Subject: Fixed 100 µL hand pipette

Hello,

We supply hospital and teaching laboratories. Their staff dispense the same 100 µL hundreds of times a day, and adjustable pipettes get knocked off their setting. We want a hand-held, single-channel, fixed-volume pipette for disposable tips. We expect to sell 20,000 a year.

It must meet ISO 8655 at 20 °C: within 0.8 µL of nominal, with 0.3 µL scatter. It must also work in a 4 °C cold room. After the dose, at least 30 µL of extra air should clear the tip. Our service bench must be able to correct the volume by 10 µL either way without dismantling anything. The body must show the volume. An adjustable version in the same housing will follow, and both should read alike.

One hand does everything, and the pipette should hang on that hand without being gripped. The thumb should need no more than 10 N up to the end of the dose, feel the force at least double there, and need no more than 30 N and 15 mm in all. Throwing off a tip that holds with 25 N should take under 35 N and 15 mm. Heavy-handed users will put 35 N on the plunger, 45 N on the ejector and 50 N on the end when fitting tips.

It takes standard 200 µL tips. The fitting is 4.75 mm at its end, widens 0.07 mm per mm for 10 mm, and seats 7 mm deep. The tip's collar is 6.6 mm across. Without a tip, keep the pipette under 265 mm long, 75 mm across and 110 g.

It is wiped with 70% ethanol and autoclaved whole at 121 °C for 20 minutes. Users must be able to open the lower end for cleaning with one spanner at most.

We have a toolroom, machining, moulding and assembly, and regular suppliers for presswork, castings, springs, rubber, printing, finishing and standard hardware.

Regards,
Product manager, liquid handling

## Design

**What 0.8 µL means in millimetres**

The dose is piston area times stroke, so the piston diameter comes first. A 3 mm piston needs 14.1 mm for the dose and 4.2 mm for 30 µL of clearing air. That is 18 mm, over the 15 mm limit. A 5 mm piston needs only 5.1 mm, but then 0.8 µL is 0.041 mm of stroke.

I take 4 mm. Its area is 12.57 mm², the stroke is 7.96 mm, and the tolerance is 0.064 mm. Another 4 mm of travel gives 50 µL of clearing air, and the whole press is 11.96 mm.

**A measuring frame inside a housing**

The stops could be moulded into the handle, which saves a piece. But the handle is squeezed, hung on and steamed, and 0.064 mm is the whole budget. So a separate inner body carries the plunger's stops, the tip cone and the calibration thread.

The body, button stem and stop bush help to set the stroke, so they are PPSU, which stays stiff in steam. The calibration nut, sleeve, tip cone, seal bush and piston head are PVDF, which slides well. The housing is PP.

Fitting a tip pushes the body up into a funnel in the handle's deck. The projected ring between radii 9.1 and 9.7 mm is about 32 mm² after the slits beside the claws, so 50 N gives 1.6 MPa. A hard thumb pushes the body down, and two 8 mm wide claws hold it over the deck. The calibration nut stands behind them, so they cannot spring inward far enough to let go.

**Sealing on the piston, not in the bore**

A seal carried on the piston needs a long, true, polished bore, and that bore would set the dose. A standing O-ring needs only a short counterbore, and the dose then depends on a ground steel piston. I choose the standing ring.

It is a 3.8 x 1.5 FKM ring in a 6.6 mm counterbore. The radial gap is 1.3 mm, so the squeeze is 0.2/1.5 = 13%. The ring fills 80% of the 1.7 mm deep counterbore, which leaves room to swell.

A loose ring would shift each time the piston turns back. The return spring therefore stands on a seal bush whose nose presses on the ring. The bush's shoulder stays 0.6 mm clear of the cone, so the force always reaches the rubber.

**Making the thumb feel the end of the dose**

One spring gives a steady rise with nothing to feel. A second, preloaded spring gives a step. The return spring has 0.7 mm wire, 9.3 mm mean diameter and 12 coils, so its rate is 70,000 x 0.7⁴/(8 x 9.3³ x 12) = 0.22 N/mm. Compressed 23.5 mm at rest, it gives 5.1 N, and 6.9 N at the end of the dose. Greased seal drag adds an estimated 1.2 N.

The blow-out spring (1 mm wire, 12 mm mean diameter, 4 coils) has 1.27 N/mm and is compressed 10 mm. It holds a sleeve up against the calibration nut with 12.7 N. When the stem lands on the sleeve, the force jumps from about 8 to 20.7 N. The stem meets the same sleeve face that rests on the nut, so the sleeve's thickness does not enter the dose.

**Correcting the volume from outside**

The nut is M15 x 1. One turn moves the first stop 1 mm, or 12.6 µL. Its notches are reached from the side, under the button, with a flat two-pin key. A 14 x 1 rubber ring, squeezed 20%, keeps the setting. The second stop is in the body, so the total press stays 11.96 mm and the blow-out varies from 3 to 5 mm.

**Throwing the tip off**

A third press on the plunger would need no second button. But the tip's 25 N would come on top of the 27 N at the bottom of the press, which fails the 30 N limit.

Instead, a separate pusher drives a 3 mm rod down the back of the handle to a collar round the cone. The collar starts 2 mm above the seated tip and travels 12 mm, so it pushes the tip past its 7 mm seat. The rod is 15.2 mm off the tip's axis and tries to tilt the collar. An 18 mm skirt leans on the handle's back against this, and 6 mm of it is still inside at full stroke.

**Showing 100, and hanging on the hand**

A printed number would be simpler, but the adjustable version needs number rings behind a window. I use the same arrangement here: three rings, keyed to each other by dogs and to a snapped-in retainer, so they cannot turn. Ink holds poorly on bare PP: pad-printed digits would need a flame treatment first, and could still come off in steam. So the digits are white PP, moulded 0.8 mm deep into the black rings and flush with them. They are 4.4 mm high and read 1, 0, 0 from the top. A changeable side core forms either digit's pocket in the same ring mould.

The hook reaches 23.6 mm ahead of the grip and rests on the finger. It is cored from above to avoid a thick lump of PP, and a violet cover closes the hollow and hides the sprue.

**Moulds, bar and bought parts**

At 20,000 a year the plastic pieces repay moulds. These ask for 0.5° of draft on long cores, even walls, and gates away from the stop faces. The tip cone's nose lies whole in one cavity half, so no seam crosses the tip's seat.

The piston is turned from 316 stainless and ground. Both rods are 303 bright bar worked only at their ends. Springs are coiled from stainless wire. O-rings, washers, locknut, clip and tips are bought in standard sizes.

**Putting it together**

1. Mould the stop bush onto the plunger rod, and the white digits into the black rings.
2. Snap the retainer and rings, with the 1 on top, into the body, lay on the window, push the body into the handle and snap on the hook cover.
3. Feed the rod in from below. Drop the blow-out spring and sleeve in from above, then screw in the nut with its friction ring.
4. Hold the rod with a hexagon key in the stop bush and fit the stem, washers, locknut and cap.
5. Grease the piston and O-ring, load the cone with ring, bush, spring and piston, and screw it in.
6. Feed in the ejector rod with its clip, add spring and pusher, and latch on the collar.
7. Fit a tip, test for leaks, weigh doses and adjust.

The piston only rests against the plunger, so it comes away with the cone for cleaning.

**Check against the brief**

- Dose: 12.57 x 7.96 = 100.0 µL by geometry. ISO 8655 accuracy and scatter are to be tested. The air cushion should lose about 1.6 µL, which the nut recovers. Movement of the O-ring may add 0.1 to 0.5 µL. If its scatter passes 0.3 µL, the return spring needs more preload.
- Clearing air: met, 38 µL against 30 at the worst setting.
- Correction: to be tested. The nut gives 12.6 µL either way from nominal, but recovering the air cushion's loss leaves about 11 µL upward, and moulding scatter can take more. The spare 1 µL is 0.08 mm; if tolerances sum to more, the nut needs a longer range.
- Thumb force: met when greased, with 8.3 N of 10 at the longest dose setting and about 27 N of 30 at the bottom. The step more than doubles the force at every setting.
- Plunger travel: met, 12 mm of 15.
- Ejection: travel met, 12 mm of 15. Force is 25 N for the tip plus 2 N for the spring. Guide friction comes on top, must be worked out from the collar's tilt and is to be tested against 35 N.
- Heavy-handed loads: to be tested. The collar's highest stress is estimated at 19 MPa, at the root of its post under 45 N. The claws' stress under 35 N is still to be worked out.
- Size and mass: met, at 237.5 mm of 265 without a tip, 67.6 mm of 75 across and 95 g of 110.
- Tip fit: met, the nose is 4.75 mm at its end and widens 0.07 mm per mm for 10 mm.
- Hanging on the hand: not shown yet. Balance, and the thumb's reach to both buttons, must be tried on hands.
- Daily use: open. Spring fatigue and seal wear are to be worked out for a life the buyer must state.
- Showing the volume: met. The window and rings suit both versions, and the moulded digits read 100.
- Cleaning: met. The collar pulls off and the cone has a 10 mm hexagon.
- Steam and ethanol: to be tested over repeated cycles. The clear PC window is the least suited to steam, so it carries no load. If it crazes, PSU must replace it.

Weak spots that stay open:

- A dry O-ring drags with an estimated 3.5 to 4.6 N. That takes the first-stop force over 10 N, brings the bottom to 30 N and leaves as little as 0.5 N of the 5.1 N preload to hold the ring on its seat, which can spoil the dose. It must be greased at each cleaning. The buyer has yet to say whether users will; if not, the ring needs a low-friction coating.
- Accuracy in the cold room is to be tested, because the stroke grows there. About 74 mm of PPSU against 82 mm of steel gives 0.0028 mm/K, so 16 K adds about 0.55 µL. For cold work, calibrate cold. Whether 0.8 µL must hold there without that is a question for the buyer.
- The nut's downward limit is a shoulder only 0.17 mm wide, and nothing stops it being unscrewed upward. A wider shoulder and an upper stop are still to be drawn, and a service instruction for every box to be written. It must say to stop upward when the nut is flush with the body's top, one turn above nominal, and never to force it down.

design.py (build123d, millimetres) builds the pieces and their assembly, and ends with product, the parts list, where each made piece names the folder of its shop programs. Its other words: bodies: what moves as one, the first standing still; joins: how the copies of a body hold; joints: a tree, each at 0 in the pose drawn; holds_by: the pair that keeps a setting, or hand, or load; loose: taken away before the rest moves; stops: copies that meet at the end of a range; followers: pushed along until they touch; springs: their two ends; order: each copy with the way it comes from, and how far; show: about six seconds of the product at work; stands: false if it is held, hung or bolted down; comes_out: pulls right out; pushed: stays until it is moved on; yearly: how many are made in a year; spec: the ratings, loads, sizes and flows of such a product; fills: oil, gas, sand, potting or vacuum in a vessel, not drawn. Part 1 of 2:

FILE: design.py
"""Fixed-volume single-channel air-displacement pipette, 100 µL, with a tip on its cone."""
from math import pi, radians, tan

from build123d import *


DRAFT = 0.5
LEAN = tan(radians(DRAFT))
PLAY, PRESS = 0.25, 0.08  # on the diameter: moulded running fits, and knurled shanks in plastic (0.3 over the crests)
BARB, SNAP_PLAY = 0.4, 0.15  # barbs of cover and retainer, and the room that lets a square barb spring out

# Metering: area times stroke is the dose
VOLUME, PISTON_D, BLOW_OUT = 100, 4, 4
STROKE = round(VOLUME / (pi * PISTON_D**2 / 4), 2)
TRAVEL = STROKE + BLOW_OUT

# Tip 200 and tip cone 200: the standard taper of 200 µL tips
TIP_L, TIP_BORE, TIP_COLLAR_D, TIP_COLLAR_L, TIP_BODY_D, TIP_KNEE, TIP_KNEE_D, ORIFICE = 52, 5.2, 6.6, 10.5, 5.75, 19, 4.7, 0.5
NOSE_D, TAPER, TAPER_L, SEATED = 4.75, 0.07, 10, 7

# Handle. Sizes named _H are heights above its mouth, which stands MOUTH_Z above the tip's end.
MOUTH_Z = 132
FRONT_X, GRIP_BACK, MOUTH_BACK, TAPER_H, SHOULDER_H = -14, 21, 19.6, 60, 106.5
GRIP_R, BACK_HALF, BACK_CROWN, BACK_CORNER, WALL = 13, 8.8, 0.8, 3.5, 1.6  # section and wall
GROOVE_H, GROOVE_PITCH, GROOVE_R, GROOVE_DEPTH = 98.5, 5.35, 0.8, 0.5
RING_GROOVES, FRONT_GROOVES, FRONT_GROOVE_ARC = 8, 9, 132
WINDOW_H, WINDOW_W, WINDOW_L, BEVEL = 45.2, 6.8, 24.4, 1.3
DECK_H, DECK_T, DECK_HOLE_R, FLOOR_H, FLOOR_T = 122.5, 1.7, 9.1, 62, 2
# Hook and head, from the hook's end: (x, h) of the underside, (x, h) of the top, half width, belly
HEAD_ROWS = [
    ((-36.2, 113.9), (-37.1, 114.1), 2.5, 0.1),
    ((-35.5, 114.8), (-37.6, 115.6), 5, 0.4),
    ((-33.7, 117.3), (-36.4, 119.4), 6.9, 0.7),
    ((-30.5, 120.2), (-33.2, 124.6), 8.1, 1.1),
    ((-27, 121.9), (-28.3, 128.3), 8.8, 1.4),
    ((-23, 122.5), (-23, 129.6), 9.3, 1.6),
    ((-18.5, 121.6), (-18.5, 129.6), 9.7, 1.8),
    ((-14.5, 118.5), (-14.5, 129.2), 9.9, 2),
    ((-11.5, 115.1), (-11.5, 128.9), 10, 2),
    ((-9.5, 113), (-9.5, 128.6), 10.3, 2),
    ((-7.5, 111.3), (-7.5, 128.3), 11.6, 2),
    ((-5, 109.6), (-5, 128), 12.9, 2),
    ((-2, 108), (-2, 127.6), 13.5, 2),
    ((1.5, 106.5), (1.5, 127.2), 13.4, 2),
    ((5, 105.4), (5, 126.8), 13.1, 2),
    ((8.5, 104.7), (8.5, 126.3), 12.5, 2),
    ((11.8, 104.4), (11.8, 125.9), 11.8, 2),
]

# Hook cover, about its catch; its top, its seat and the floor of the pocket under it are curves (x, z)
CATCH_X, CATCH_H, COVER_ROOT, COVER_END, COVER_W = -23.5, 124, 12.5, -14.5, 17.8
COVER_TOP = [(-13.5, -5.2), (-10.4, 1.2), (-5.2, 5.4), (1.5, 6.8), (13.2, 5.7)]
COVER_SEAT = [(-11.9, -5.2), (-8.9, 0), (-4.4, 3.4), (1.5, 4.6), (13.2, 3.6)]
POCKET_FLOOR = [(-7.5, -1), (-3.5, 0.6), (0.5, 1.1), (5.5, 0.2), (12.3, -4.8)]
TONGUE_W, TONGUE_T, TONGUE_Y, TONGUE_L, BARB_L = 4, 1.1, 1.8, 5, 1.2
SPRUE_X, SPRUE_R, SPRUE_Z = 4.8, 1.8, 5.7  # the stub of the handle's sprue, in a dimple of the cover

# Inner body, window and digit rings
BODY_R, BODY_WAIST_R, BODY_FOOT_R, FOOT_H, FLANGE_H, FLANGE_T = 9.7, 6, 10.7, 10, 27, 3
LEDGE_H, LEDGE_T, SPRING_SEAT_H, BODY_TOP_H = 58, 2.5, 84, 126
CLAW_W, CLAW_L, CLAW_BARB, CLAW_SLOPE, TIGHT = 8, 10.5, 0.5, tan(radians(30)), 0.04  # claws and flange are drawn TIGHT into the handle
PANE_R, PANE_W, PANE_L = 9.1, 10.6, 28
RINGS, RING_L, RING_R, RING_BORE_R, DOG_W, DOG_L = 3, 6.2, 7.7, 5.8, 2.4, 1.2
DIGIT_W, DIGIT_L, DIGIT_STROKE, DIGIT_T = 3, 4.4, 0.9, 0.8  # moulded into the rings' fronts
RING_PLAY, RETAINER_H, RETAINER_R, ARM_W, ARM_L, SLIT = 0.4, 21.5, 8, 3, 10, 1.2

# Tip cone, seal and piston
PITCH, CONE_THREAD, CONE_THREAD_L, CONE_FLANGE_R, CONE_FLANGE_T, CONE_HEX, CONE_HEX_H, CONE_HEX_L = 1, 18, 9, 10.5, 2.5, 10, -2, 7
SHAFT_R, SHAFT_H, PASSAGE_R, PASSAGE_WAIST, CYLINDER_R, CYLINDER_L, CHAMBER_R = 3.3, -17.5, 1, 34, 2.15, 16.5, 4.1
SEAL_H, SEAL_RING, SEAL_GLAND_R, SEAL_GROOVE = 1, (3.8, 1.5), 3.3, 1.7  # squeezed 13%, the counterbore 80% full
BUSH_NOSE_R, BUSH_NOSE_L = 3, 0.8  # the bush stands on the O-ring by this nose
BUSH_SEAT, BUSH_SPIGOT_L, SEAT_R, SEAT_T, SPIGOT_R = 7.7, 14, 5, 2, 4.15  # the return spring's seats on bush and head
PISTON_H, HEAD_H, HEAD_GRIP, HEAD_L, HEAD_NOSE_R = -2.5, 36, 6, 13, 2

# Plunger, first stop and calibration
ROD_D, ROD_GRIP, ROD_SHOULDER_H, ROD_THREAD, ROD_PITCH, ROD_SPIGOT_L, ROD_THREAD_L = 4, 7.5, 140, 3, 0.5, 7.5, 5.5
ANCHOR_AT, ANCHOR_D, ANCHOR_L, WASHER_T, LOCKNUT_T = 4.5, 3, 1.6, 0.5, 3.7
STOP_R, STOP_L, STOP_SOCKET, STOP_HEX = 4.2, 12.5, 3.5, 4.1  # takes a 4 mm hexagon key, ISO 2936
FIRST_STOP_H, SLEEVE_R, SLEEVE_BORE_R, SLEEVE_FLANGE_R, SLEEVE_FLANGE_T = 103.5, 5.3, 3.2, 6.7, 2
NUT_THREAD, NUT_THREAD_L, NUT_L, NOTCH_DEPTH, TRIM = 15, 8, 21.5, 2.5, 1  # a turn either way trims the stroke by TRIM
FRICTION_RING, FRICTION_AT, FRICTION_BORE_R = (14, 1), 10, 7.8

# Button
CAP_H, CAP_R, CAP_FOOT_R, CAP_L, CAP_SKIRT, CAP_BAND, FLUTES, STEM_R = 138.5, 10, 8.3, 12, 4.8, 3.6, 40, 5.6
CAP_T, CAP_BORE_R, LUGS, LUG_ARC, LUG_GRIP, LUG_SLOPE = 2.2, 7.5, 2, 24, 0.3, tan(radians(20))
STEM_HEAD_R, STEM_TOP_R, STEM_WELL_R, STEM_WALL, STEM_FLOOR = 7.3, 6.6, 5.2, 1.3, 2

# Ejector; the pad's sizes count from the rod's axis
EJECT, EJECTOR_X, CHANNEL_L = 12, 15.2, 7.3
COLLAR_GAP = 2
PAD_END, PAD_ROOT_T, PAD_END_T, RIDGES, RIDGE_X, RIDGE_PITCH, RIDGE_R = 14.8, 6.4, 3, 4, 1.8, 2.8, 0.7
COLLAR_TUBE, COLLAR_END_R, COLLAR_TOP_R = 59, 3.7, 4.5
COLLAR_STEPS = [(6, 6.8, 8.6, 4.5), (13, 8.3, 12.8, 5)]  # height, front radius, reach to the back, back radius
PAD_W, CHANNEL_W, PUSHER_L, SPRING_POCKET, EJECTOR_D, SHANK_D = 18.4, 17, 19, 14, 3, 2.5
COLLAR_WALL, COLLAR_FLOOR, COLLAR_BORE_R, PLATE_T, SKIRT_X, SKIRT_H, SHELF_T = 1.5, 1.8, 2.9, 2, 7.5, 18, 2.5
LATCH_AT, LATCH_D, LATCH_L, POST_X, POST_W, FINGER_T, FINGER_L = 5.2, 2, 2, 14.6, 5.6, 1.3, 7.5
CLIP_D, CLIP_OUTSIDE, CLIP_T = 1.9, 4.5, 0.5  # DIN 6799

# Sizes that follow
CENTRE_X = FRONT_X + GRIP_R
STEP_X = EJECTOR_X - CHANNEL_L / 2
DECK_TOP_H = DECK_H + DECK_T
PAD_H = SHOULDER_H + EJECT
CONE_H = TIP_L - SEATED - MOUTH_Z
CONE_FLANGE = FOOT_H - CONE_H
COLLAR_H = TIP_L + COLLAR_GAP - MOUTH_Z
BUSH_H = SEAL_H - SEAL_GROOVE + SEAL_RING[1]
RING_H = LEDGE_H - RING_PLAY - RINGS * RING_L
CONE_THREAD_H = FOOT_H + CONE_THREAD_L + PITCH
NUT_THREAD_H = FIRST_STOP_H - TRIM - PITCH
NUT_SEAT_H = FIRST_STOP_H + NUT_THREAD_L - TRIM
STEM_H = FIRST_STOP_H + STROKE
STEM_FLOOR_H = ROD_SHOULDER_H + WASHER_T
ROD_H = LEDGE_H - ROD_GRIP
ROD_L = ROD_SHOULDER_H + ROD_SPIGOT_L - ROD_H
PISTON_L = HEAD_H + HEAD_GRIP - PISTON_H
EJECTOR_SEAT_H = PAD_H - PUSHER_L + SPRING_POCKET
EJECTOR_L = EJECTOR_SEAT_H + ROD_GRIP - SKIRT_H
CLIP_AT = FLANGE_H - CLIP_T - SKIRT_H
LATCH_RAMP = (EJECTOR_D - LATCH_D) / 2
FINGER_Y = EJECTOR_D / 2 + 0.1

# Springs: wire, outside, active coils, free length, lower seat, upper seat
RETURN_SPRING = (0.7, 10, 12, 57, BUSH_H + BUSH_SEAT, HEAD_H + HEAD_GRIP)
BLOW_OUT_SPRING = (1, 13, 4, 27.5, SPRING_SEAT_H, FIRST_STOP_H - SLEEVE_FLANGE_T)
EJECTOR_SPRING = (0.4, 4.5, 28, 65, FLOOR_H + FLOOR_T, EJECTOR_SEAT_H)

UP = (Align.CENTER, Align.CENTER, Align.MIN)


def outline(*points, on=Plane.XZ):
    """A closed outline; on XZ it is the half section (r, z) of a round piece. A third number rounds that corner."""
    with BuildSketch(on) as sketch:
        with BuildLine():
            Polyline(*[point[:2] for point in points], close=True)
        make_face()
        for u, v, radius in (point for point in points if len(point) == 3):
            fillet(vertices().sort_by_distance((u, v))[0], radius)
    return sketch.sketch


def groove(r, start, d, long):
    """The corners of a square groove in a rod's half section."""
    return (r, start), (d / 2, start), (d / 2, start + long), (r, start + long)


def between(curve, z, y=0):
    """The side view of all that lies between a curve and the level z, and a little ahead of it."""
    (x0, z0), (x1, _) = curve[0], curve[-1]
    with BuildSketch(Plane.XZ.offset(-y)) as sketch:
        with BuildLine():
            Spline(*curve)
            Polyline(curve[-1], (x1, z), (x0 - 3, z), (x0 - 3, z0), curve[0])
        make_face()
    return sketch.sketch


def grip_section(back, h, inset=0):
    """The handle's egg: a round front, long flanks and a crowned back."""
    r, x, y = GRIP_R - inset, back - BACK_CROWN - 0.9 * inset, BACK_HALF - 0.7 * inset
    with BuildSketch(Plane.XY.offset(h)) as sketch:
        with BuildLine():
            ThreePointArc((CENTRE_X, r), (CENTRE_X - r, 0), (CENTRE_X, -r))
            for side in (1, -1):
                TangentArc((CENTRE_X, side * r), (x, side * y), tangent=(1, 0))
            ThreePointArc((x, y), (back - inset, 0), (x, -y))
        make_face()
        fillet(vertices().group_by(Axis.X)[-1], BACK_CORNER - inset)
    return sketch.sketch


def room_section(h, inset=0):
    """The handle's inside at the height h."""
    return grip_section(MOUTH_BACK, h, WALL + h * LEAN + inset)


def head_section(under, top, half, belly):
    """A section across hook or head: flat sides, a crowned top and a bellied underside."""
    way = Vector(top[0] - under[0], 0, top[1] - under[1])
    edge = way.length - min(0.35, belly / 2)
    with BuildSketch(Plane((under[0], 0, under[1]), x_dir=(0, 1, 0), z_dir=Vector(0, 1, 0).cross(way))) as sketch:
        with BuildLine():
            ThreePointArc((-half, belly), (0, 0), (half, belly))
            Line((half, belly), (half, edge))
            ThreePointArc((half, edge), (0, way.length), (-half, edge))
            Line((-half, edge), (-half, belly))
        make_face()
        lower, upper = vertices().group_by(Axis.Y)
        fillet(lower, min(1.6, 0.5 * (edge - belly)))
        fillet(upper, min(0.7, 0.4 * (edge - belly)))
    return sketch.sketch


def pad_plan(root, end, wide, nose_r, root_r):
    """A tongue along X that narrows from its root to a round nose: cover, pocket and thumb pad."""
    with BuildSketch() as sketch:
        with Locations(((root + end) / 2, 0)):
            Trapezoid(wide, abs(end - root), 83, rotation=-90 if end > root else 90)
        fillet(vertices().filter_by_position(Axis.X, end - 0.1, end + 0.1), nose_r)
        fillet(vertices().filter_by_position(Axis.X, root - 0.1, root + 0.1), root_r)
    return sketch.sketch


def cover_plan(inset=0):
    return pad_plan(COVER_ROOT - inset, COVER_END + inset, COVER_W - 2 * inset, 4.5 - inset, 1.8 - inset)


def channel_plan(inset=0):
    """The ejector's channel about the rod's axis, and, inset, the pusher's stem."""
    with BuildSketch() as sketch:
        Trapezoid(CHANNEL_W - 2 * inset, CHANNEL_L - 2 * inset, 77, rotation=-90)
        fillet(vertices().group_by(Axis.X)[-1], 1.6 - inset)
    return sketch.sketch


def step_plan(z, front_r, back, back_r, inset=0):
    """A step of the collar: round at the front, drawn out toward the ejector."""
    sine = (front_r - back_r) / (back - back_r)
    normal = Vector(sine, (1 - sine**2) ** 0.5)
    a, b = normal * (front_r - inset), Vector(back - back_r, 0) + normal * (back_r - inset)
    with BuildSketch(Plane.XY.offset(z)) as sketch:
        with BuildLine():
            ThreePointArc(a, (inset - front_r, 0), (a.X, -a.Y))
            Line((a.X, -a.Y), (b.X, -b.Y))
            ThreePointArc((b.X, -b.Y), (back - inset, 0), b)
            Line(b, a)
        make_face()
    return sketch.sketch


def front_groove():
    """A groove round the handle's front, with round ends."""
    with BuildPart() as part:
        with BuildSketch(Plane.XZ.rotated((0, 0, 180 - FRONT_GROOVE_ARC / 2))), Locations((GRIP_R + GROOVE_R - GROOVE_DEPTH, 0)):
            Circle(GROOVE_R)
        revolve(revolution_arc=FRONT_GROOVE_ARC)
        fillet(faces().filter_by(GeomType.PLANE).edges(), GROOVE_R - 0.1)
    return part.part


def handle_outside():
    levels = [GROOVE_H - k * GROOVE_PITCH for k in range(RING_GROOVES + FRONT_GROOVES)]
    with BuildPart() as part:
        # Grip: it tapers toward the mouth, most at its back
        loft([grip_section(MOUTH_BACK, 0, 0.1), grip_section(GRIP_BACK, TAPER_H)], ruled=True)
        extrude(grip_section(GRIP_BACK, TAPER_H), PAD_H + 1 - TAPER_H)
        fillet(edges().group_by(Axis.Z)[0], 0.8)
        # Head and finger hook
        loft([head_section(*row) for row in HEAD_ROWS])
        # Grooves
        for h in levels[:RING_GROOVES]:
            path = grip_section(GRIP_BACK, h, GROOVE_DEPTH - GROOVE_R).wire()
            with BuildSketch(Plane(path @ 0, z_dir=path % 0)):
                Circle(GROOVE_R)
            sweep(path=path, mode=Mode.SUBTRACT)
        with Locations(*[(CENTRE_X, 0, h) for h in levels[RING_GROOVES:]]):
            add(front_groove(), mode=Mode.SUBTRACT)
        # Bevelled window
        for y, grow in ((GRIP_R + 0.2, BEVEL + 0.2), (GRIP_R - BEVEL - 0.2, 0.05), (GRIP_R - 4, 0)):
            with BuildSketch(Plane.XZ.offset(y)), Locations((0, WINDOW_H)):
                RectangleRounded(WINDOW_W + 2 * grow, WINDOW_L + 2 * grow, 0.7)
        loft(ruled=True, mode=Mode.SUBTRACT)
    return part.part


def handle_room():
    """The hollow that opens at the flared mouth: the whole egg up to the ejector's floor, its front up to the deck."""
    wall_x, guide_r = STEP_X - WALL, (EJECTOR_D + PLAY) / 2
    with BuildPart() as part:
        loft([room_section(-1, -0.8), room_section(1), room_section(DECK_H)], ruled=True)
        extrude(outline((wall_x + (DECK_H - FLOOR_H) * LEAN, FLOOR_H), (GRIP_BACK, FLOOR_H), (GRIP_BACK, DECK_H), (wall_x, DECK_H)),
                GRIP_R, both=True, mode=Mode.SUBTRACT)
        # Funnels for the ejector rod and for the inner body, which seats in its own
        with Locations((EJECTOR_X, 0, FLOOR_H)):
            Cone(guide_r + 0.6, guide_r, 0.8, align=UP)
        with Locations((0, 0, DECK_H)):
            Cone(BODY_R, DECK_HOLE_R, BODY_R - DECK_HOLE_R, align=UP)
    return part.part


def sprue(top):
    """It feeds the handle at its thick end; its stub stays under the cover."""
    with BuildPart() as part:
        with BuildSketch(Plane.XY.offset(-1)), Locations((SPRUE_X, 0)):
            Circle(SPRUE_R)
        extrude(amount=top + 1, taper=1.5)
    return part.part


def hook_pocket(top):
    """The cover's rebate, the hollow under it and the slot for its tongues."""
    plan = pad_plan(POCKET_FLOOR[-1][0] - 0.1, POCKET_FLOOR[0][0] + 0.1, COVER_W - 1.2, 2, 1.4)
    with BuildPart() as part:
        extrude(between(COVER_SEAT, top), GRIP_R, both=True)
        extrude(cover_plan(), top, both=True, mode=Mode.INTERSECT)
        with BuildPart():
            extrude(between(POCKET_FLOOR, TONGUE_L), GRIP_R, both=True)
            extrude(Pos(Z=TONGUE_L) * plan, -2 * TONGUE_L, taper=1, mode=Mode.INTERSECT)
            with Locations((CENTRE_X - CATCH_X, 0)):
                Cone(GRIP_R - 1.2, GRIP_R - 1.4, 2 * TONGUE_L, mode=Mode.SUBTRACT)
        Box(TONGUE_W + PLAY, 2 * TONGUE_Y + 0.1, TONGUE_L / 2, align=UP)
    return part.part


def handle_recesses(top=CAP_H):
    """What opens upward: the ejector's step and channel, the deck's hole and the hook's pocket."""
    well_r = BODY_R + 0.2
    with BuildPart() as part:
        extrude(outline((STEP_X, SHOULDER_H), (GRIP_BACK + 2, SHOULDER_H), (GRIP_BACK + 2, top), (STEP_X - (top - SHOULDER_H) * LEAN, top)),
                GRIP_R + 2, both=True)
        extrude(Pos(EJECTOR_X, 0, SHOULDER_H) * channel_plan(), FLOOR_H + FLOOR_T - SHOULDER_H, taper=DRAFT)
        with Locations((EJECTOR_X, 0, FLOOR_H)):
            Cylinder((EJECTOR_D + PLAY) / 2, FLOOR_T, align=UP)
        revolve(outline((0, DECK_H), (DECK_HOLE_R, DECK_H), (DECK_HOLE_R, DECK_TOP_H), (well_r, DECK_TOP_H + (well_r - DECK_HOLE_R) * CLAW_SLOPE),
                        (well_r + 0.25, top), (0, top)))
        with Locations((CATCH_X, 0, CATCH_H)):
            add(hook_pocket(top - CATCH_H))
    return part.part


def catch_recess(depth=2 * BARB_L):
    """Under the hook, where the cover's barbs lie."""
    with BuildPart() as part:
        with Locations((CATCH_X, 0, CATCH_H - depth)):
            Box(TONGUE_W + PLAY, 2 * (TONGUE_Y + BARB + PLAY), depth, align=UP)
    return part.part


def make_handle():
    with BuildPart() as part:
        add(handle_outside())
        for hollow in (handle_room(), handle_recesses(), catch_recess()):
            add(hollow, mode=Mode.SUBTRACT)
        with Locations((CATCH_X, 0, CATCH_H)):
            add(sprue(SPRUE_Z))
    return part.part


def make_hook_cover():
    low, inner, barb = COVER_SEAT[0][1] - 1, TONGUE_Y - TONGUE_T, TONGUE_Y + BARB
    tongue = [(inner - 0.1, TONGUE_L), (inner, -BARB_L), (TONGUE_Y - 0.1, -BARB_L), (barb, -SNAP_PLAY - 0.3), (barb, -SNAP_PLAY),
              (TONGUE_Y, -SNAP_PLAY), (TONGUE_Y, TONGUE_L)]
    with BuildPart() as part:
        loft([between([(x + sag, z - sag) for x, z in COVER_TOP], low, y) for y, sag in ((-9, 0.5), (0, 0), (9, 0.5))])
        extrude(between(COVER_SEAT, 2 * TONGUE_L), GRIP_R, both=True, mode=Mode.INTERSECT)
        extrude(cover_plan(PLAY / 2), 2 * TONGUE_L, both=True, mode=Mode.INTERSECT)
        for side in (1, -1):
            extrude(outline(*[(side * y, z) for y, z in tongue], on=Plane.YZ), TONGUE_W / 2, both=True)
        with Locations((SPRUE_X, 0)):
            Cone(SPRUE_R + 0.6, SPRUE_R + 0.1, SPRUE_Z + 0.1, align=UP, mode=Mode.SUBTRACT)
    return part.part


def body_bore():
    """The inner body's bore (r, h), from its foot to its top."""
    ledge_top, guide_r, waist_r, sleeve_r = LEDGE_H + LEDGE_T, (ROD_D + PLAY) / 2, BODY_WAIST_R - 2, SLEEVE_FLANGE_R + 0.1
    return [
        (CONE_THREAD / 2, FOOT_H), (CONE_THREAD / 2, CONE_THREAD_H),  # takes the tip cone
        (RETAINER_R + 0.15, CONE_THREAD_H), (RING_R + 0.1, LEDGE_H),  # retainer and rings
        (guide_r, LEDGE_H), (guide_r, ledge_top), (waist_r - 0.3, ledge_top, 0.8), (waist_r, SPRING_SEAT_H),  # upper stop and rod
        (sleeve_r, SPRING_SEAT_H), (sleeve_r + 0.2, NUT_THREAD_H),  # blow-out spring and sleeve
        (NUT_THREAD / 2, NUT_THREAD_H), (NUT_THREAD / 2, NUT_SEAT_H),  # calibration nut
        (FRICTION_BORE_R - 0.03, NUT_SEAT_H), (FRICTION_BORE_R + 0.1, BODY_TOP_H - 0.8), (FRICTION_BORE_R + 0.35, BODY_TOP_H),  # friction ring
    ]


def make_inner_body():
    """Two claws draw its shoulder into the deck's funnel. The calibration nut locks them; with that out, they let go."""
    neck_r, barb_r, ledge_top, guide_r = DECK_HOLE_R - 0.05, DECK_HOLE_R + CLAW_BARB, LEDGE_H + LEDGE_T, (EJECTOR_D + PLAY) / 2
    crest = DECK_TOP_H + CLAW_BARB * CLAW_SLOPE - TIGHT
    neck = [(neck_r - 0.25, BODY_TOP_H), (neck_r, BODY_TOP_H - 0.8), (neck_r, DECK_H + BODY_R - neck_r), (BODY_R, DECK_H)]
    waist = [(BODY_R, SPRING_SEAT_H), (BODY_WAIST_R, SPRING_SEAT_H - 3, 1.5), (BODY_WAIST_R, ledge_top + 1, 1.5), (BODY_R, ledge_top - 0.5)]
    with BuildPart() as part:
        revolve(outline((barb_r - 1, crest - CLAW_SLOPE), (barb_r, crest), (barb_r, crest + 0.25), neck[0]))
        Box(CLAW_W, 3 * BODY_R, BODY_TOP_H, align=UP, mode=Mode.INTERSECT)
        revolve(outline(*body_bore(), *neck, *waist, (BODY_R, CONE_THREAD_H + 6), (BODY_FOOT_R, CONE_THREAD_H + 1), (BODY_FOOT_R, FOOT_H)))
        with Locations((0, 0, BODY_TOP_H)), GridLocations(CLAW_W + SLIT, 0, 2, 1):
            Box(SLIT, 3 * BODY_R, 2 * CLAW_L, mode=Mode.SUBTRACT)
        # The flange wedges in the handle, guides the ejector rod and stops its clip; its flat takes the gate
        with BuildSketch(Plane.XY.offset(FLANGE_H)):
            add(grip_section(MOUTH_BACK, 0, WALL + (FLANGE_H + FLANGE_T) * LEAN - TIGHT))
            split(bisect_by=Plane.YZ.offset(FRONT_X + WALL + 0.6))
            Circle(BODY_R - 1, mode=Mode.SUBTRACT)
        extrude(amount=FLANGE_T)
        with Locations((EJECTOR_X, 0, FLANGE_H)):
            Cylinder(guide_r, FLANGE_T, align=UP, mode=Mode.SUBTRACT)
            Cone(guide_r + 0.25, guide_r, 0.6, align=UP, mode=Mode.SUBTRACT)
        # The opening, and the window's rebate round it
        with BuildSketch(Plane.XZ.offset(BODY_R)), Locations((0, WINDOW_H - 0.4)):
            RectangleRounded(WINDOW_W + 1.6, WINDOW_L + 1.6, 0.7)
        extrude(amount=-4, taper=1, mode=Mode.SUBTRACT)
        with Locations((0, 0, WINDOW_H)):
            add(pane_blank(0.05), mode=Mode.SUBTRACT)
        # Two eyes for the retainer's barbs
        for side in (1, -1):
            with BuildSketch(Plane.XZ.offset(side * BODY_FOOT_R)), Locations((0, RETAINER_H - 0.04)):
                Rectangle(ARM_W + 0.4, ARM_W, align=(Align.CENTER, Align.MIN))
            extrude(amount=-side * 3, taper=1, mode=Mode.SUBTRACT)
    return part.part


def pane_blank(play=0):
    with BuildPart() as part:
        with BuildSketch(Plane.XZ):
            RectangleRounded(PANE_W + 2 * play, PANE_L + 2 * play, 1)
        extrude(amount=GRIP_R)
        Cylinder(PANE_R, 2 * PANE_L, mode=Mode.SUBTRACT)
    return part.part


def make_window():
    """Its face follows the handle's inside, so the body holds it shut against the wall all round the opening."""
    with BuildPart() as part:
        loft([Pos(Z=-WINDOW_H) * room_section(WINDOW_H + z) for z in (-PANE_L, PANE_L)], ruled=True)
        add(pane_blank(), mode=Mode.INTERSECT)
    return part.part


def dog_notch():
    """At the back of a ring's or the retainer's top: it takes the next ring's dog, which holds the digits at 100."""
    with BuildPart() as part:
        with Locations((0, RING_R)):
            Box(DOG_W + 0.1, RING_R, 2 * (DOG_L + 0.1))
    return part.part


def digit_blank(digit):
    """The room of a 1 or a 0 at a ring's front, open outward."""
    low, top, corner = (RING_L - DIGIT_L) / 2, (RING_L + DIGIT_L) / 2, DIGIT_W / 2 - 0.1
    with BuildPart() as part:
        with BuildSketch(Plane.XZ):
            if digit == 1:
                with BuildLine():
                    Polyline((0, low), (DIGIT_STROKE, low), (DIGIT_STROKE, top), (0.1, top), (-1.1, top - 1), (-1.1, top - 2), (0, top - 1.1), close=True)
                make_face()
            else:
                with Locations((0, RING_L / 2)):
                    RectangleRounded(DIGIT_W, DIGIT_L, corner)
                    RectangleRounded(DIGIT_W - 2 * DIGIT_STROKE, DIGIT_L - 2 * DIGIT_STROKE, corner - DIGIT_STROKE, mode=Mode.SUBTRACT)
        extrude(amount=GRIP_R)
        Cylinder(RING_R - DIGIT_T, 2 * RING_L, mode=Mode.SUBTRACT)
    return part.part


def make_digit(digit):
    """Moulded into its ring, and flush with it."""
    with BuildPart() as part:
        Cone(RING_R, RING_R - RING_L * LEAN, RING_L, align=UP)
        add(digit_blank(digit), mode=Mode.INTERSECT)
    return part.part


def make_digit_ring(digit):
    lean = RING_L * LEAN
    with BuildPart() as part:
        revolve(outline((RING_BORE_R + lean, 0), (RING_R, 0), (RING_R - lean, RING_L), (RING_BORE_R, RING_L)))
        with BuildSketch(), Locations((0, (RING_R + RING_BORE_R) / 2)):
            Rectangle(DOG_W, RING_R - RING_BORE_R - 0.5)
        extrude(amount=-DOG_L, taper=2)
        add(digit_blank(digit), mode=Mode.SUBTRACT)
        with Locations((0, 0, RING_L)):
            add(dog_notch(), mode=Mode.SUBTRACT)
    return part.part


def make_ring_retainer():
    """It carries the stacked rings in, and two arms snap and key it; it fills the window's blank end."""
    high, barb_r = RING_H - RETAINER_H, RETAINER_R + 0.15 + BARB
    with BuildPart() as part:
        revolve(outline((RETAINER_R - 1, 0), (barb_r, 0), (barb_r, 0.4), (RETAINER_R - 0.1, 2), (RETAINER_R - 1, 2)))
        Box(ARM_W, 3 * RETAINER_R, high, mode=Mode.INTERSECT)
        revolve(outline((RETAINER_R - 1.5, 0), (RETAINER_R, 0), (RETAINER_R - high * LEAN, high), (RING_BORE_R, high)))
        with BuildSketch(), GridLocations(ARM_W + SLIT, 0, 2, 1):
            Rectangle(SLIT, 3 * RETAINER_R)
        extrude(amount=ARM_L, taper=DRAFT, mode=Mode.SUBTRACT)
        with Locations((0, 0, high)):
            add(dog_notch(), mode=Mode.SUBTRACT)
    return part.part


def make_tip_cone():
    """Its nose is tip cone 200; its bore is the cylinder, which ends above the slim shaft."""
    seat, top, under = SEAL_H - CONE_H, CONE_FLANGE + CONE_THREAD_L, CONE_FLANGE - CONE_FLANGE_T
    nose_r, thread_r, hex_r, hex_top, floor = NOSE_D / 2, CONE_THREAD / 2, CONE_HEX / 2, CONE_HEX_H - CONE_H, seat - CYLINDER_L
    nose = [(nose_r - 0.15, 0), (nose_r + 0.01, 0.3), (nose_r + TAPER * TAPER_L / 2, TAPER_L)]
    shaft = [(SHAFT_R, SHAFT_H - CONE_H), (hex_r - 0.3, hex_top - CONE_HEX_L - 1), (hex_r - 0.1, hex_top), (hex_r + 1, hex_top), (hex_r + 1.3, seat + 1.5)]
    spigot = [(thread_r, under), (CONE_FLANGE_R, under), (CONE_FLANGE_R, CONE_FLANGE), (thread_r, CONE_FLANGE), (thread_r, top - 0.7), (thread_r - 0.7, top)]
    chamber = [(thread_r - 2, top), (thread_r - 2.1, CONE_FLANGE - 1), (CHAMBER_R + 0.1, seat + 2.5), (CHAMBER_R, seat)]
    gland = [(SEAL_GLAND_R + 0.15, seat), (SEAL_GLAND_R, seat - 0.3), (SEAL_GLAND_R, seat - SEAL_GROOVE), (CYLINDER_R + 0.15, seat - SEAL_GROOVE)]
    passage = [(CYLINDER_R, floor), (PASSAGE_R + 0.35, floor - 2), (PASSAGE_R, PASSAGE_WAIST), (PASSAGE_R + 0.3, 0)]
    with BuildPart() as part:
        revolve(outline(*nose, *shaft, *spigot, *chamber, *gland, *passage))
        with BuildSketch(Plane.XY.offset(hex_top)):
            RegularPolygon(hex_r, 6, major_radius=False)
            Circle(CHAMBER_R, mode=Mode.SUBTRACT)
        extrude(amount=-CONE_HEX_L, taper=DRAFT)
    return part.part


def make_seal_bush():
    """The return spring bears through its nose on the O-ring, which so stays on its seat when the piston turns back; the shoulder stands clear
    of the cone. Its spigot keeps the spring straight."""
    bore_r, under, top = PISTON_D / 2 + 0.08, BUSH_SEAT - SEAT_T, BUSH_SEAT + BUSH_SPIGOT_L
    top_r = bore_r + top * LEAN
    nose = [(bore_r, 0), (BUSH_NOSE_R, 0), (BUSH_NOSE_R + 0.1, BUSH_NOSE_L)]
    with BuildPart() as part:
        revolve(outline(*nose, (CHAMBER_R - 0.1, BUSH_NOSE_L), (CHAMBER_R - 0.05, under), (SEAT_R, under), (SEAT_R, BUSH_SEAT),
                        (SPIGOT_R, BUSH_SEAT), (SPIGOT_R - 0.35, top), (top_r + 0.7, top), (top_r, top - 1.2)))
    return part.part


def make_piston():
    """Its upper end is knurled for the head."""
    with BuildPart() as part:
        Cylinder(PISTON_D / 2, PISTON_L, align=UP)
        ends = faces().filter_by(Plane.XY).sort_by(Axis.Z)
        chamfer(ends[0].edge(), 0.4, 1, reference=ends[0])
        chamfer(ends[1].edge(), 0.3)
    return part.part


def make_piston_head():
    hole_r, back = (PISTON_D - PRESS) / 2, HEAD_GRIP + SEAT_T
    with BuildPart() as part:
        revolve(outline((hole_r, 0), (SPIGOT_R - 0.25, 0), (SPIGOT_R, HEAD_GRIP), (SEAT_R, HEAD_GRIP), (SEAT_R, back - 0.6), (SEAT_R - 0.6, back),
                        (HEAD_NOSE_R, back), (HEAD_NOSE_R - 0.1, HEAD_L), (0, HEAD_L), (0, HEAD_GRIP), (hole_r, HEAD_GRIP)))
        chamfer(edges().filter_by(GeomType.CIRCLE).sort_by(Axis.Z)[-1], 0.6)
    return part.part


def make_stop_bush():
    """Moulded onto the rod; its top is the upper stop. Its socket takes the key that holds the rod while the stem's nut is tightened,
    and afterwards the piston head's nose."""
    with BuildPart() as part:
        Cone(STOP_R, STOP_R - STOP_L * LEAN, STOP_L, align=UP)
        with BuildSketch(Plane.XY.offset(STOP_SOCKET)):
            RegularPolygon(STOP_HEX / 2, 6, major_radius=False)
        extrude(amount=-STOP_SOCKET, taper=-DRAFT, mode=Mode.SUBTRACT)
        Cone(HEAD_NOSE_R + 0.8, HEAD_NOSE_R, 0.8, align=UP, mode=Mode.SUBTRACT)
        with Locations((0, 0, STOP_L - ROD_GRIP)):
            add(make_plunger_rod(), mode=Mode.SUBTRACT)
    return part.part


def make_plunger_rod():
    """A knurl and a groove anchor the stop bush against turning and pulling; the spigot takes the stem between two washers."""
    r, shoulder = ROD_D / 2, ROD_L - ROD_SPIGOT_L
    with BuildPart() as part:
        revolve(outline((0, 0), (r, 0), *groove(r, ANCHOR_AT, ANCHOR_D, ANCHOR_L), (r, shoulder), (ROD_THREAD / 2, shoulder), (ROD_THREAD / 2, ROD_L), (0, ROD_L)))
        rims = edges().filter_by(GeomType.CIRCLE).sort_by(Axis.Z)
        chamfer([rims[0], rims[-1]], 0.3)
    return part.part


def make_first_stop_sleeve():
    """The stem lands on its flange after the stroke; its lower end lands on the spring's seat after the blow-out."""
    high = FIRST_STOP_H - SPRING_SEAT_H - BLOW_OUT
    under, lean = high - SLEEVE_FLANGE_T, high * LEAN
    with BuildPart() as part:
        revolve(outline((SLEEVE_BORE_R, 0), (SLEEVE_R - lean, 0), (SLEEVE_R, under), (SLEEVE_FLANGE_R, under), (SLEEVE_FLANGE_R, high), (SLEEVE_BORE_R + lean, high)))
    return part.part


def make_calibration_nut():
    thread_r, head_r, bore_r = NUT_THREAD / 2, FRICTION_BORE_R - PLAY / 2, STEM_R + PLAY / 2
    with BuildPart() as part:
        revolve(outline((bore_r - NUT_L * LEAN, 0), (thread_r - 0.6, 0), (thread_r, 0.6), (thread_r, NUT_THREAD_L),
                        (head_r, NUT_THREAD_L), (head_r, NUT_L), (bore_r, NUT_L)))
        # The friction ring's groove
        with BuildSketch(Plane.XZ), Locations((FRICTION_RING[0] / 2, FRICTION_AT)):
            Rectangle(1, 1.4 * FRICTION_RING[1], align=(Align.MIN, Align.CENTER))
        revolve(mode=Mode.SUBTRACT)
        # Notches for the two pins of the calibration key, a flat fork that goes in from the side, under the cap
        with Locations((0, 0, NUT_L)), PolarLocations(head_r, 4, 45):
            Box(5, 2, 2 * NOTCH_DEPTH, mode=Mode.SUBTRACT)
    return part.part


def make_button_stem():
    floor, top = STEM_FLOOR_H - STEM_H, CAP_H + CAP_L - CAP_T - STEM_H
    lean, hole_r = floor * LEAN, (ROD_THREAD + PLAY) / 2
    head = [(STEM_R, floor - 0.8, 0.6), (STEM_HEAD_R, floor), (STEM_HEAD_R - 0.03, floor + 1.5), (STEM_TOP_R, top)]  # tapered, so that the cap can tip
    well = [(STEM_WELL_R + 0.1, top), (STEM_WELL_R, floor + STEM_FLOOR, 0.6), (hole_r, floor + STEM_FLOOR), (hole_r, floor)]  # takes the nut and its socket spanner
    with BuildPart() as part:
        revolve(outline((STEM_R - STEM_WALL - lean, 0), (STEM_R - lean, 0), *head, *well, (STEM_R - STEM_WALL - 2 * lean, floor, 0.3)))
    return part.part


def make_button_cap():
    catch, ceiling = STEM_FLOOR_H - CAP_H, CAP_L - CAP_T
    band_top, crown = (CAP_R - 0.05, CAP_SKIRT + CAP_BAND), (CAP_R - 4, CAP_L - 0.2)
    with BuildPart() as part:
        with BuildSketch(Plane.XZ):
            with BuildLine():
                Polyline((0, CAP_L), (0, ceiling), (STEM_TOP_R + 0.03, ceiling), (CAP_BORE_R - 0.08, ceiling - 1), (CAP_BORE_R, 0),
                         (CAP_FOOT_R, 0), (CAP_R, CAP_SKIRT), band_top)
                RadiusArc(band_top, crown, -4.6)
                TangentArc((0, CAP_L), crown, tangent=(1, 0))
            make_face()
        revolve()
        with Locations((0, 0, CAP_SKIRT + 0.4)), PolarLocations(CAP_R + 0.2, FLUTES):
            Cone(0.55, 0.62, CAP_L - CAP_SKIRT, align=UP, mode=Mode.SUBTRACT)
        # Two lugs catch under the stem's head; the thin mouth springs oval on their ramps, so the cap pulls off by hand
        crest_r, crest, root_r = STEM_HEAD_R - LUG_GRIP, catch - LUG_GRIP / LUG_SLOPE, CAP_BORE_R + 0.05
        ramps = outline((root_r, crest + (root_r - crest_r) / LUG_SLOPE), (crest_r, crest), (crest_r, crest - 0.25), (root_r, 0.1))
        lug = revolve(ramps, revolution_arc=LUG_ARC, mode=Mode.PRIVATE)
        with PolarLocations(0, LUGS):
            add(lug)
    return part.part


def make_ejector_pusher():
    root = 0.2 - CHANNEL_L / 2
    slope = (PAD_ROOT_T - PAD_END_T) / (PAD_END - root)
    with BuildPart() as part:
        # Thumb pad and its ridges
        extrude(pad_plan(root, PAD_END, PAD_W, 5, 1.6), PAD_ROOT_T + 1, taper=2)
        split(bisect_by=Plane((root, 0, PAD_ROOT_T), z_dir=(slope, 0, 1)), keep=Keep.BOTTOM)
        fillet(faces().sort_by(Axis.Z)[-1].edges(), 1.2)
        fillet(faces().sort_by(Axis.Z)[0].edges(), 0.6)
        for k in range(RIDGES):
            x = RIDGE_X + k * RIDGE_PITCH
            across = Plane((x, 0, PAD_ROOT_T - slope * (x - root) - 0.2), x_dir=(0, 1, 0), z_dir=(0, 0, 1))
            with BuildSketch(across):
                SlotOverall(PAD_W - 5.5 - 0.9 * k, 2 * RIDGE_R)
                split(bisect_by=Plane.XZ)
            revolve(axis=Axis(across.origin, across.x_dir))
        extrude(Pos(Z=1) * channel_plan(0.2), -PUSHER_L - 1, taper=DRAFT)
        # Bores for spring and rod, and hollows that keep the walls even
        with Locations((0, 0, -PUSHER_L)):
            Cone(2.5, 2.5 - SPRING_POCKET * LEAN, SPRING_POCKET, align=UP, mode=Mode.SUBTRACT)
        with Locations((0, 0, SPRING_POCKET - PUSHER_L)):
            Cylinder((SHANK_D - PRESS) / 2, ROD_GRIP, align=UP, mode=Mode.SUBTRACT)
            Cone(EJECTOR_D / 2 + 0.1, (SHANK_D - PRESS) / 2, 0.7, align=UP, mode=Mode.SUBTRACT)
        with BuildSketch(Plane.XY.offset(-PUSHER_L)), Locations((-1.6, 0)), GridLocations(0, 9.6, 1, 2):
            RectangleRounded(7, 2.6, 0.8)
        extrude(amount=PUSHER_L, taper=DRAFT, mode=Mode.SUBTRACT)
        with BuildSketch(), Locations((-0.2, 0)), GridLocations(0, 9.6, 1, 2):
            RectangleRounded(3.6, 2.2, 0.6)
        extrude(amount=PAD_ROOT_T / 2, taper=2, mode=Mode.SUBTRACT)
        with BuildSketch(), Locations((8.2, 0)):
            RectangleRounded(8.4, 11, 2)
        extrude(amount=PAD_END_T - 1, mode=Mode.SUBTRACT)
    return part.part


def make_ejector_rod():
    """Grooves for the collar's latch and for the clip. The shank for the pusher is turned down, so that its knurl passes the guides."""
    r, shank = EJECTOR_D / 2, EJECTOR_L - ROD_GRIP
    latch = [(r, LATCH_AT), (LATCH_D / 2, LATCH_AT + LATCH_RAMP), (LATCH_D / 2, LATCH_AT + LATCH_L), (r, LATCH_AT + LATCH_L)]
    with BuildPart() as part:
        revolve(outline((0, 0), (r - 0.3, 0), (r, 0.6), *latch, *groove(r, CLIP_AT, CLIP_D, CLIP_T + 0.05),
                        (r, shank - 0.5), (SHANK_D / 2, shank), (SHANK_D / 2, EJECTOR_L), (0, EJECTOR_L)))
        chamfer(edges().filter_by(GeomType.CIRCLE).sort_by(Axis.Z)[-1], 0.3)
    return part.part


def collar_head():
    """The plate closes the handle's mouth. The skirt stays in the handle over the whole stroke, and leans on its back while the rod,
    on the post's shelf, pushes off centre. Two fingers hold the rod by ramps, so that the collar pulls off by hand"""
    hook_y = LATCH_D / 2 + 0.05
    barb = [(FINGER_Y, LATCH_AT - 0.1), (hook_y, LATCH_AT + LATCH_RAMP - 0.05), (hook_y, LATCH_AT + LATCH_RAMP + 0.25), (FINGER_Y, LATCH_AT + LATCH_L)]
    jaw = [(FINGER_Y, 0), *barb, (FINGER_Y, FINGER_L)]
    with BuildPart() as part:
        loft([room_section(h, 0.2) for h in (0, SKIRT_H)], ruled=True)
        loft([room_section(h, 0.2 + COLLAR_WALL - 2 * (h - SKIRT_H / 2) * LEAN) for h in (0, SKIRT_H)], ruled=True, mode=Mode.SUBTRACT)
        split(bisect_by=Plane((SKIRT_X, 0, 0), z_dir=(1, 0, -0.1)))
        loft([room_section(0, 0.3), room_section(PLATE_T / 2, 0.3), room_section(PLATE_T, 1.2)], ruled=True)
        with BuildSketch(), Locations((POST_X, 0)):
            Rectangle(POST_W, 2 * (FINGER_Y + FINGER_T + SKIRT_H * LEAN))
        extrude(amount=SKIRT_H + FINGER_L, taper=DRAFT)
        extrude(Pos(Z=SKIRT_H) * outline(*jaw, *[(-y, z) for y, z in jaw[::-1]], on=Plane.YZ.offset(POST_X)), POST_W, both=True, mode=Mode.SUBTRACT)
        with Locations((POST_X, 0, PLATE_T)):
            Box(2 * POST_W, 2 * FINGER_Y, SKIRT_H - SHELF_T - PLATE_T, align=UP, mode=Mode.SUBTRACT)
    return part.part


def make_ejector_collar():
    plate, bore_r, bore_top = PLATE_T - COLLAR_H, SHAFT_R + 0.15, COLLAR_TUBE + COLLAR_FLOOR
    bottoms = [COLLAR_TUBE, COLLAR_TUBE + COLLAR_STEPS[0][0]]
    with BuildPart() as part:
        Cone(COLLAR_END_R, COLLAR_TOP_R, COLLAR_TUBE, align=UP)
        fillet(edges().sort_by(Axis.Z)[0], 0.3)
        for bottom, (high, *plan) in zip(bottoms, COLLAR_STEPS):
            extrude(step_plan(bottom + high, *plan), -high, taper=1)
            fillet(faces().filter_by_position(Axis.Z, bottom - 0.1, bottom + 0.1)[0].edges(), 0.5)
        with Locations((0, 0, -COLLAR_H)):
            add(collar_head())
        for bottom, (_, *plan) in zip(bottoms, COLLAR_STEPS):
            extrude(step_plan(plate, *plan, COLLAR_WALL), bottom + COLLAR_FLOOR - plate, taper=DRAFT, mode=Mode.SUBTRACT)
        revolve(outline((0, 0), (COLLAR_BORE_R, 0), (bore_r, bore_top - 0.6), (bore_r + 0.6, bore_top), (0, bore_top)), mode=Mode.SUBTRACT)
    return part.part


def make_tip():
    """Tip 200: its mouth takes the cone, and its collar hangs in a rack's hole of 5.8."""
    shoulder, r = TIP_L - TIP_COLLAR_L, TIP_COLLAR_D / 2
    bore = [(TIP_BORE / 2, TIP_L), ((TIP_BORE - TAPER * TAPER_L) / 2, TIP_L - TAPER_L), (TIP_KNEE_D / 2 - 0.45, TIP_KNEE), (ORIFICE / 2, 0)]
    with BuildPart() as part:
        revolve(outline((ORIFICE / 2 + 0.3, 0), (TIP_KNEE_D / 2, TIP_KNEE), (TIP_BODY_D / 2, shoulder - 0.5), (r - 0.1, shoulder + 0.5), (r, TIP_L), *bore))
        # Two bands round the mouth
        with Locations((0, 0, TIP_L - 0.5), (0, 0, TIP_L - 2.3)):
            Torus(r - 0.25, 0.38)
    return part.part


def make_spring(wire, outside, coils, free, lower, upper):
    with BuildPart() as part:
        with BuildSketch():
            Circle(outside / 2)
            Circle(outside / 2 - wire, mode=Mode.SUBTRACT)
        extrude(amount=upper - lower)
    return part.part


def make_o_ring(bore, cord):
    with BuildPart() as part:
        Torus((bore + cord) / 2, cord / 2)
    return part.part


def make_stem_nut():
    """DIN 980 M3: its crown is pinched, and grips the thread."""
    with BuildPart() as part:
        with BuildSketch():
            RegularPolygon(5.5 / 2, 6, major_radius=False)
        extrude(amount=2.4)
        Cone(2.7, 2.2, LOCKNUT_T, align=UP)
        Hole(ROD_THREAD / 2)
    return part.part


def make_washer():
    """ISO 7089 M3; the wave washer, DIN 137 M3, has the same sizes when it is pressed flat."""
    with BuildPart() as part:
        Cylinder(7 / 2, WASHER_T, align=UP)
        Hole(3.2 / 2)
    return part.part


def make_clip():
    """DIN 6799, open toward -X."""
    with BuildPart() as part:
        with BuildSketch():
            Circle(CLIP_OUTSIDE / 2)
            Circle(CLIP_D / 2, mode=Mode.SUBTRACT)
            Rectangle(CLIP_OUTSIDE, 0.85 * CLIP_D, align=(Align.MAX, Align.CENTER), mode=Mode.SUBTRACT)
        extrude(amount=CLIP_T)
    return part.part


def at(h, x=0):
    """The point h above the handle's mouth."""
    return [x, 0, MOUTH_Z + h]

if __name__ == "__main__":
    zero_ring, zero, washer = make_digit_ring(0), make_digit(0), make_washer()
    assembly = Compound(children=[
        Location(at(0)) * make_handle(),  # Handle-1
        Location(at(CATCH_H, CATCH_X)) * make_hook_cover(),  # Hook cover-1
        Location(at(0)) * make_inner_body(),  # Inner body-1
        Location(at(WINDOW_H)) * make_window(),  # Window-1
        *[Location(at(RING_H + k * RING_L)) * zero_ring for k in range(RINGS - 1)],  # Zero ring
        *[Location(at(RING_H + k * RING_L)) * zero for k in range(RINGS - 1)],  # Zero digit
        Location(at(RING_H + (RINGS - 1) * RING_L)) * make_digit_ring(1),  # One ring-1
        Location(at(RING_H + (RINGS - 1) * RING_L)) * make_digit(1),  # One digit-1
        Location(at(RETAINER_H)) * make_ring_retainer(),  # Ring retainer-1
        Location(at(CONE_H)) * make_tip_cone(),  # Tip cone-1
        Location(at(SEAL_H - SEAL_GROOVE + SEAL_RING[1] / 2)) * make_o_ring(*SEAL_RING),  # Piston O-ring-1
        Location(at(BUSH_H)) * make_seal_bush(),  # Seal bush-1
        Location(at(RETURN_SPRING[4])) * make_spring(*RETURN_SPRING),  # Return spring-1
        Location(at(PISTON_H)) * make_piston(),  # Piston-1
        Location(at(HEAD_H)) * make_piston_head(),  # Piston head-1
        Location(at(LEDGE_H - STOP_L)) * make_stop_bush(),  # Stop bush-1
        Location(at(ROD_H)) * make_plunger_rod(),  # Plunger rod-1
        Location(at(BLOW_OUT_SPRING[4])) * make_spring(*BLOW_OUT_SPRING),  # Blow-out spring-1
        Location(at(SPRING_SEAT_H + BLOW_OUT)) * make_first_stop_sleeve(),  # First-stop sleeve-1
        Location(at(FIRST_STOP_H)) * make_calibration_nut(),  # Calibration nut-1
        Location(at(FIRST_STOP_H + FRICTION_AT)) * make_o_ring(*FRICTION_RING),  # Friction ring-1
        Location(at(ROD_SHOULDER_H)) * washer,  # Stem washer-1
        Location(at(STEM_H)) * make_button_stem(),  # Button stem-1
        Location(at(STEM_FLOOR_H + STEM_FLOOR)) * washer,  # Lock washer-1
        Location(at(STEM_FLOOR_H + STEM_FLOOR + WASHER_T)) * make_stem_nut(),  # Stem nut-1
        Location(at(CAP_H)) * make_button_cap(),  # Button cap-1
        Location(at(PAD_H, EJECTOR_X)) * make_ejector_pusher(),  # Ejector pusher-1
        Location(at(SKIRT_H, EJECTOR_X)) * make_ejector_rod(),  # Ejector rod-1
        Location(at(SKIRT_H + CLIP_AT, EJECTOR_X)) * make_clip(),  # Ejector clip-1
        Location(at(EJECTOR_SPRING[4], EJECTOR_X)) * make_spring(*EJECTOR_SPRING),  # Ejector spring-1
        Location(at(COLLAR_H)) * make_ejector_collar(),  # Ejector collar-1
        Location((0, 0, 0)) * make_tip(),  # Tip-1
    ])

WHITE, VIOLET, BLACK, DOWN = "#f0f0f0 plastic", "#9b82dc plastic", "black plastic", [0, 0, -1]
THUMB, SEAL, TIP_TAPER = at(CAP_H + CAP_L), ["Piston O-ring-1", "Piston-1"], ["Tip-1", "Tip cone-1"]


def made(folder, material, finish, **more):
    return {"folder": folder, "material": material, "finish": finish, **more}


def stainless(name):
    return {"bought": name, "material": "stainless steel 304", "finish": "stainless steel"}


def thread(male, d, pitch, start, end):
    return {"male": male, "d": d, "pitch": pitch, "from": [0, 0, start], "to": [0, 0, end]}


def put(copy, way, travel):
    """A step of assembly along the axis: from above (1) or from below (-1)."""
    return {"put": [copy], "from": [0, 0, way], "travel": travel}


def act(name, joint, grip, where, by, curve):
    """What the user does: curve is the hand's force (N) along the joint's travel."""
    return {"act": name, "joint": joint, "from": curve[0][0], "to": curve[-1][0], "grip": grip, "at": where, "hold": "Handle-1",
            "by": by, "curve": curve, "source": "worked"}


product = {
    "name": "Fixed-volume single-channel pipette, 100 µL",
    "yearly": 20000,
    "pieces": {  # for steam at 121 C: PPSU between the dose's two stops, PVDF for what slides on it and for the cylinder, PP for the housing
        "Handle": made("handle", "PP", WHITE),
        "Hook cover": made("hook_cover", "PP", VIOLET),
        "Inner body": made("inner_body", "PPSU", WHITE, threads=[
            thread(False, CONE_THREAD, PITCH, FOOT_H, CONE_THREAD_H),
            thread(False, NUT_THREAD, PITCH, NUT_THREAD_H, NUT_SEAT_H)]),
        "Window": made("window", "PC", "clear"),
        "Zero ring": made("zero_ring", "PP", BLACK),
        "Zero digit": made("zero_digit", "PP", WHITE),
        "One ring": made("one_ring", "PP", BLACK),
        "One digit": made("one_digit", "PP", WHITE),
        "Ring retainer": made("ring_retainer", "PP", BLACK),
        "Tip cone": made("tip_cone", "PVDF", BLACK, threads=[thread(True, CONE_THREAD, PITCH, CONE_FLANGE, CONE_FLANGE + CONE_THREAD_L)]),
        "Piston O-ring": {"bought": "ORING 3.8x1.5", "material": "rubber FKM"},  # fitted with silicone grease
        "Seal bush": made("seal_bush", "PVDF", BLACK),
        "Return spring": made("return_spring", "stainless steel 304", "stainless steel"),
        "Piston": made("piston", "stainless steel 316", "stainless steel"),
        "Piston head": made("piston_head", "PVDF", BLACK),
        "Stop bush": made("stop_bush", "PPSU", WHITE),
        "Plunger rod": made("plunger_rod", "stainless steel 303", "stainless steel", threads=[thread(True, ROD_THREAD, ROD_PITCH, ROD_L - ROD_THREAD_L, ROD_L)]),
        "Blow-out spring": made("blow_out_spring", "stainless steel 304", "stainless steel"),
        "First-stop sleeve": made("first_stop_sleeve", "PVDF", WHITE),
        "Calibration nut": made("calibration_nut", "PVDF", WHITE, threads=[thread(True, NUT_THREAD, PITCH, 0, NUT_THREAD_L)]),
        "Friction ring": {"bought": "ORING 14x1", "material": "rubber EPDM"},
        "Button stem": made("button_stem", "PPSU", WHITE),
        "Stem washer": stainless("ISO7089 M3"),
        "Lock washer": stainless("DIN137 M3"),
        "Stem nut": {**stainless("all-metal locknut DIN 980 M3"), "threads": [thread(False, ROD_THREAD, ROD_PITCH, 0, LOCKNUT_T)]},
        "Button cap": made("button_cap", "PP", VIOLET),
        "Ejector pusher": made("ejector_pusher", "PP", VIOLET),
        "Ejector rod": made("ejector_rod", "stainless steel 303", "stainless steel"),
        "Ejector clip": stainless(f"DIN6799 {CLIP_D}"),
        "Ejector spring": made("ejector_spring", "stainless steel 304", "stainless steel"),
        "Ejector collar": made("ejector_collar", "PP", WHITE),
        "Tip": {"bought": "pipette tip 200 µL", "material": "PP medical", "finish": "clear"},  # a consumable
    },
    "bodies": {
        "frame": ["Handle-1"],
        "button": ["Button cap-1", "Button stem-1", "Stem washer-1", "Lock washer-1", "Stem nut-1", "Plunger rod-1", "Stop bush-1"],
        "piston": ["Piston-1", "Piston head-1"],
        "nut": ["Calibration nut-1", "Friction ring-1"],
        "sleeve": ["First-stop sleeve-1"],
        "ejector": ["Ejector pusher-1", "Ejector rod-1", "Ejector clip-1", "Ejector collar-1"],
        "tip": ["Tip-1"],
    },
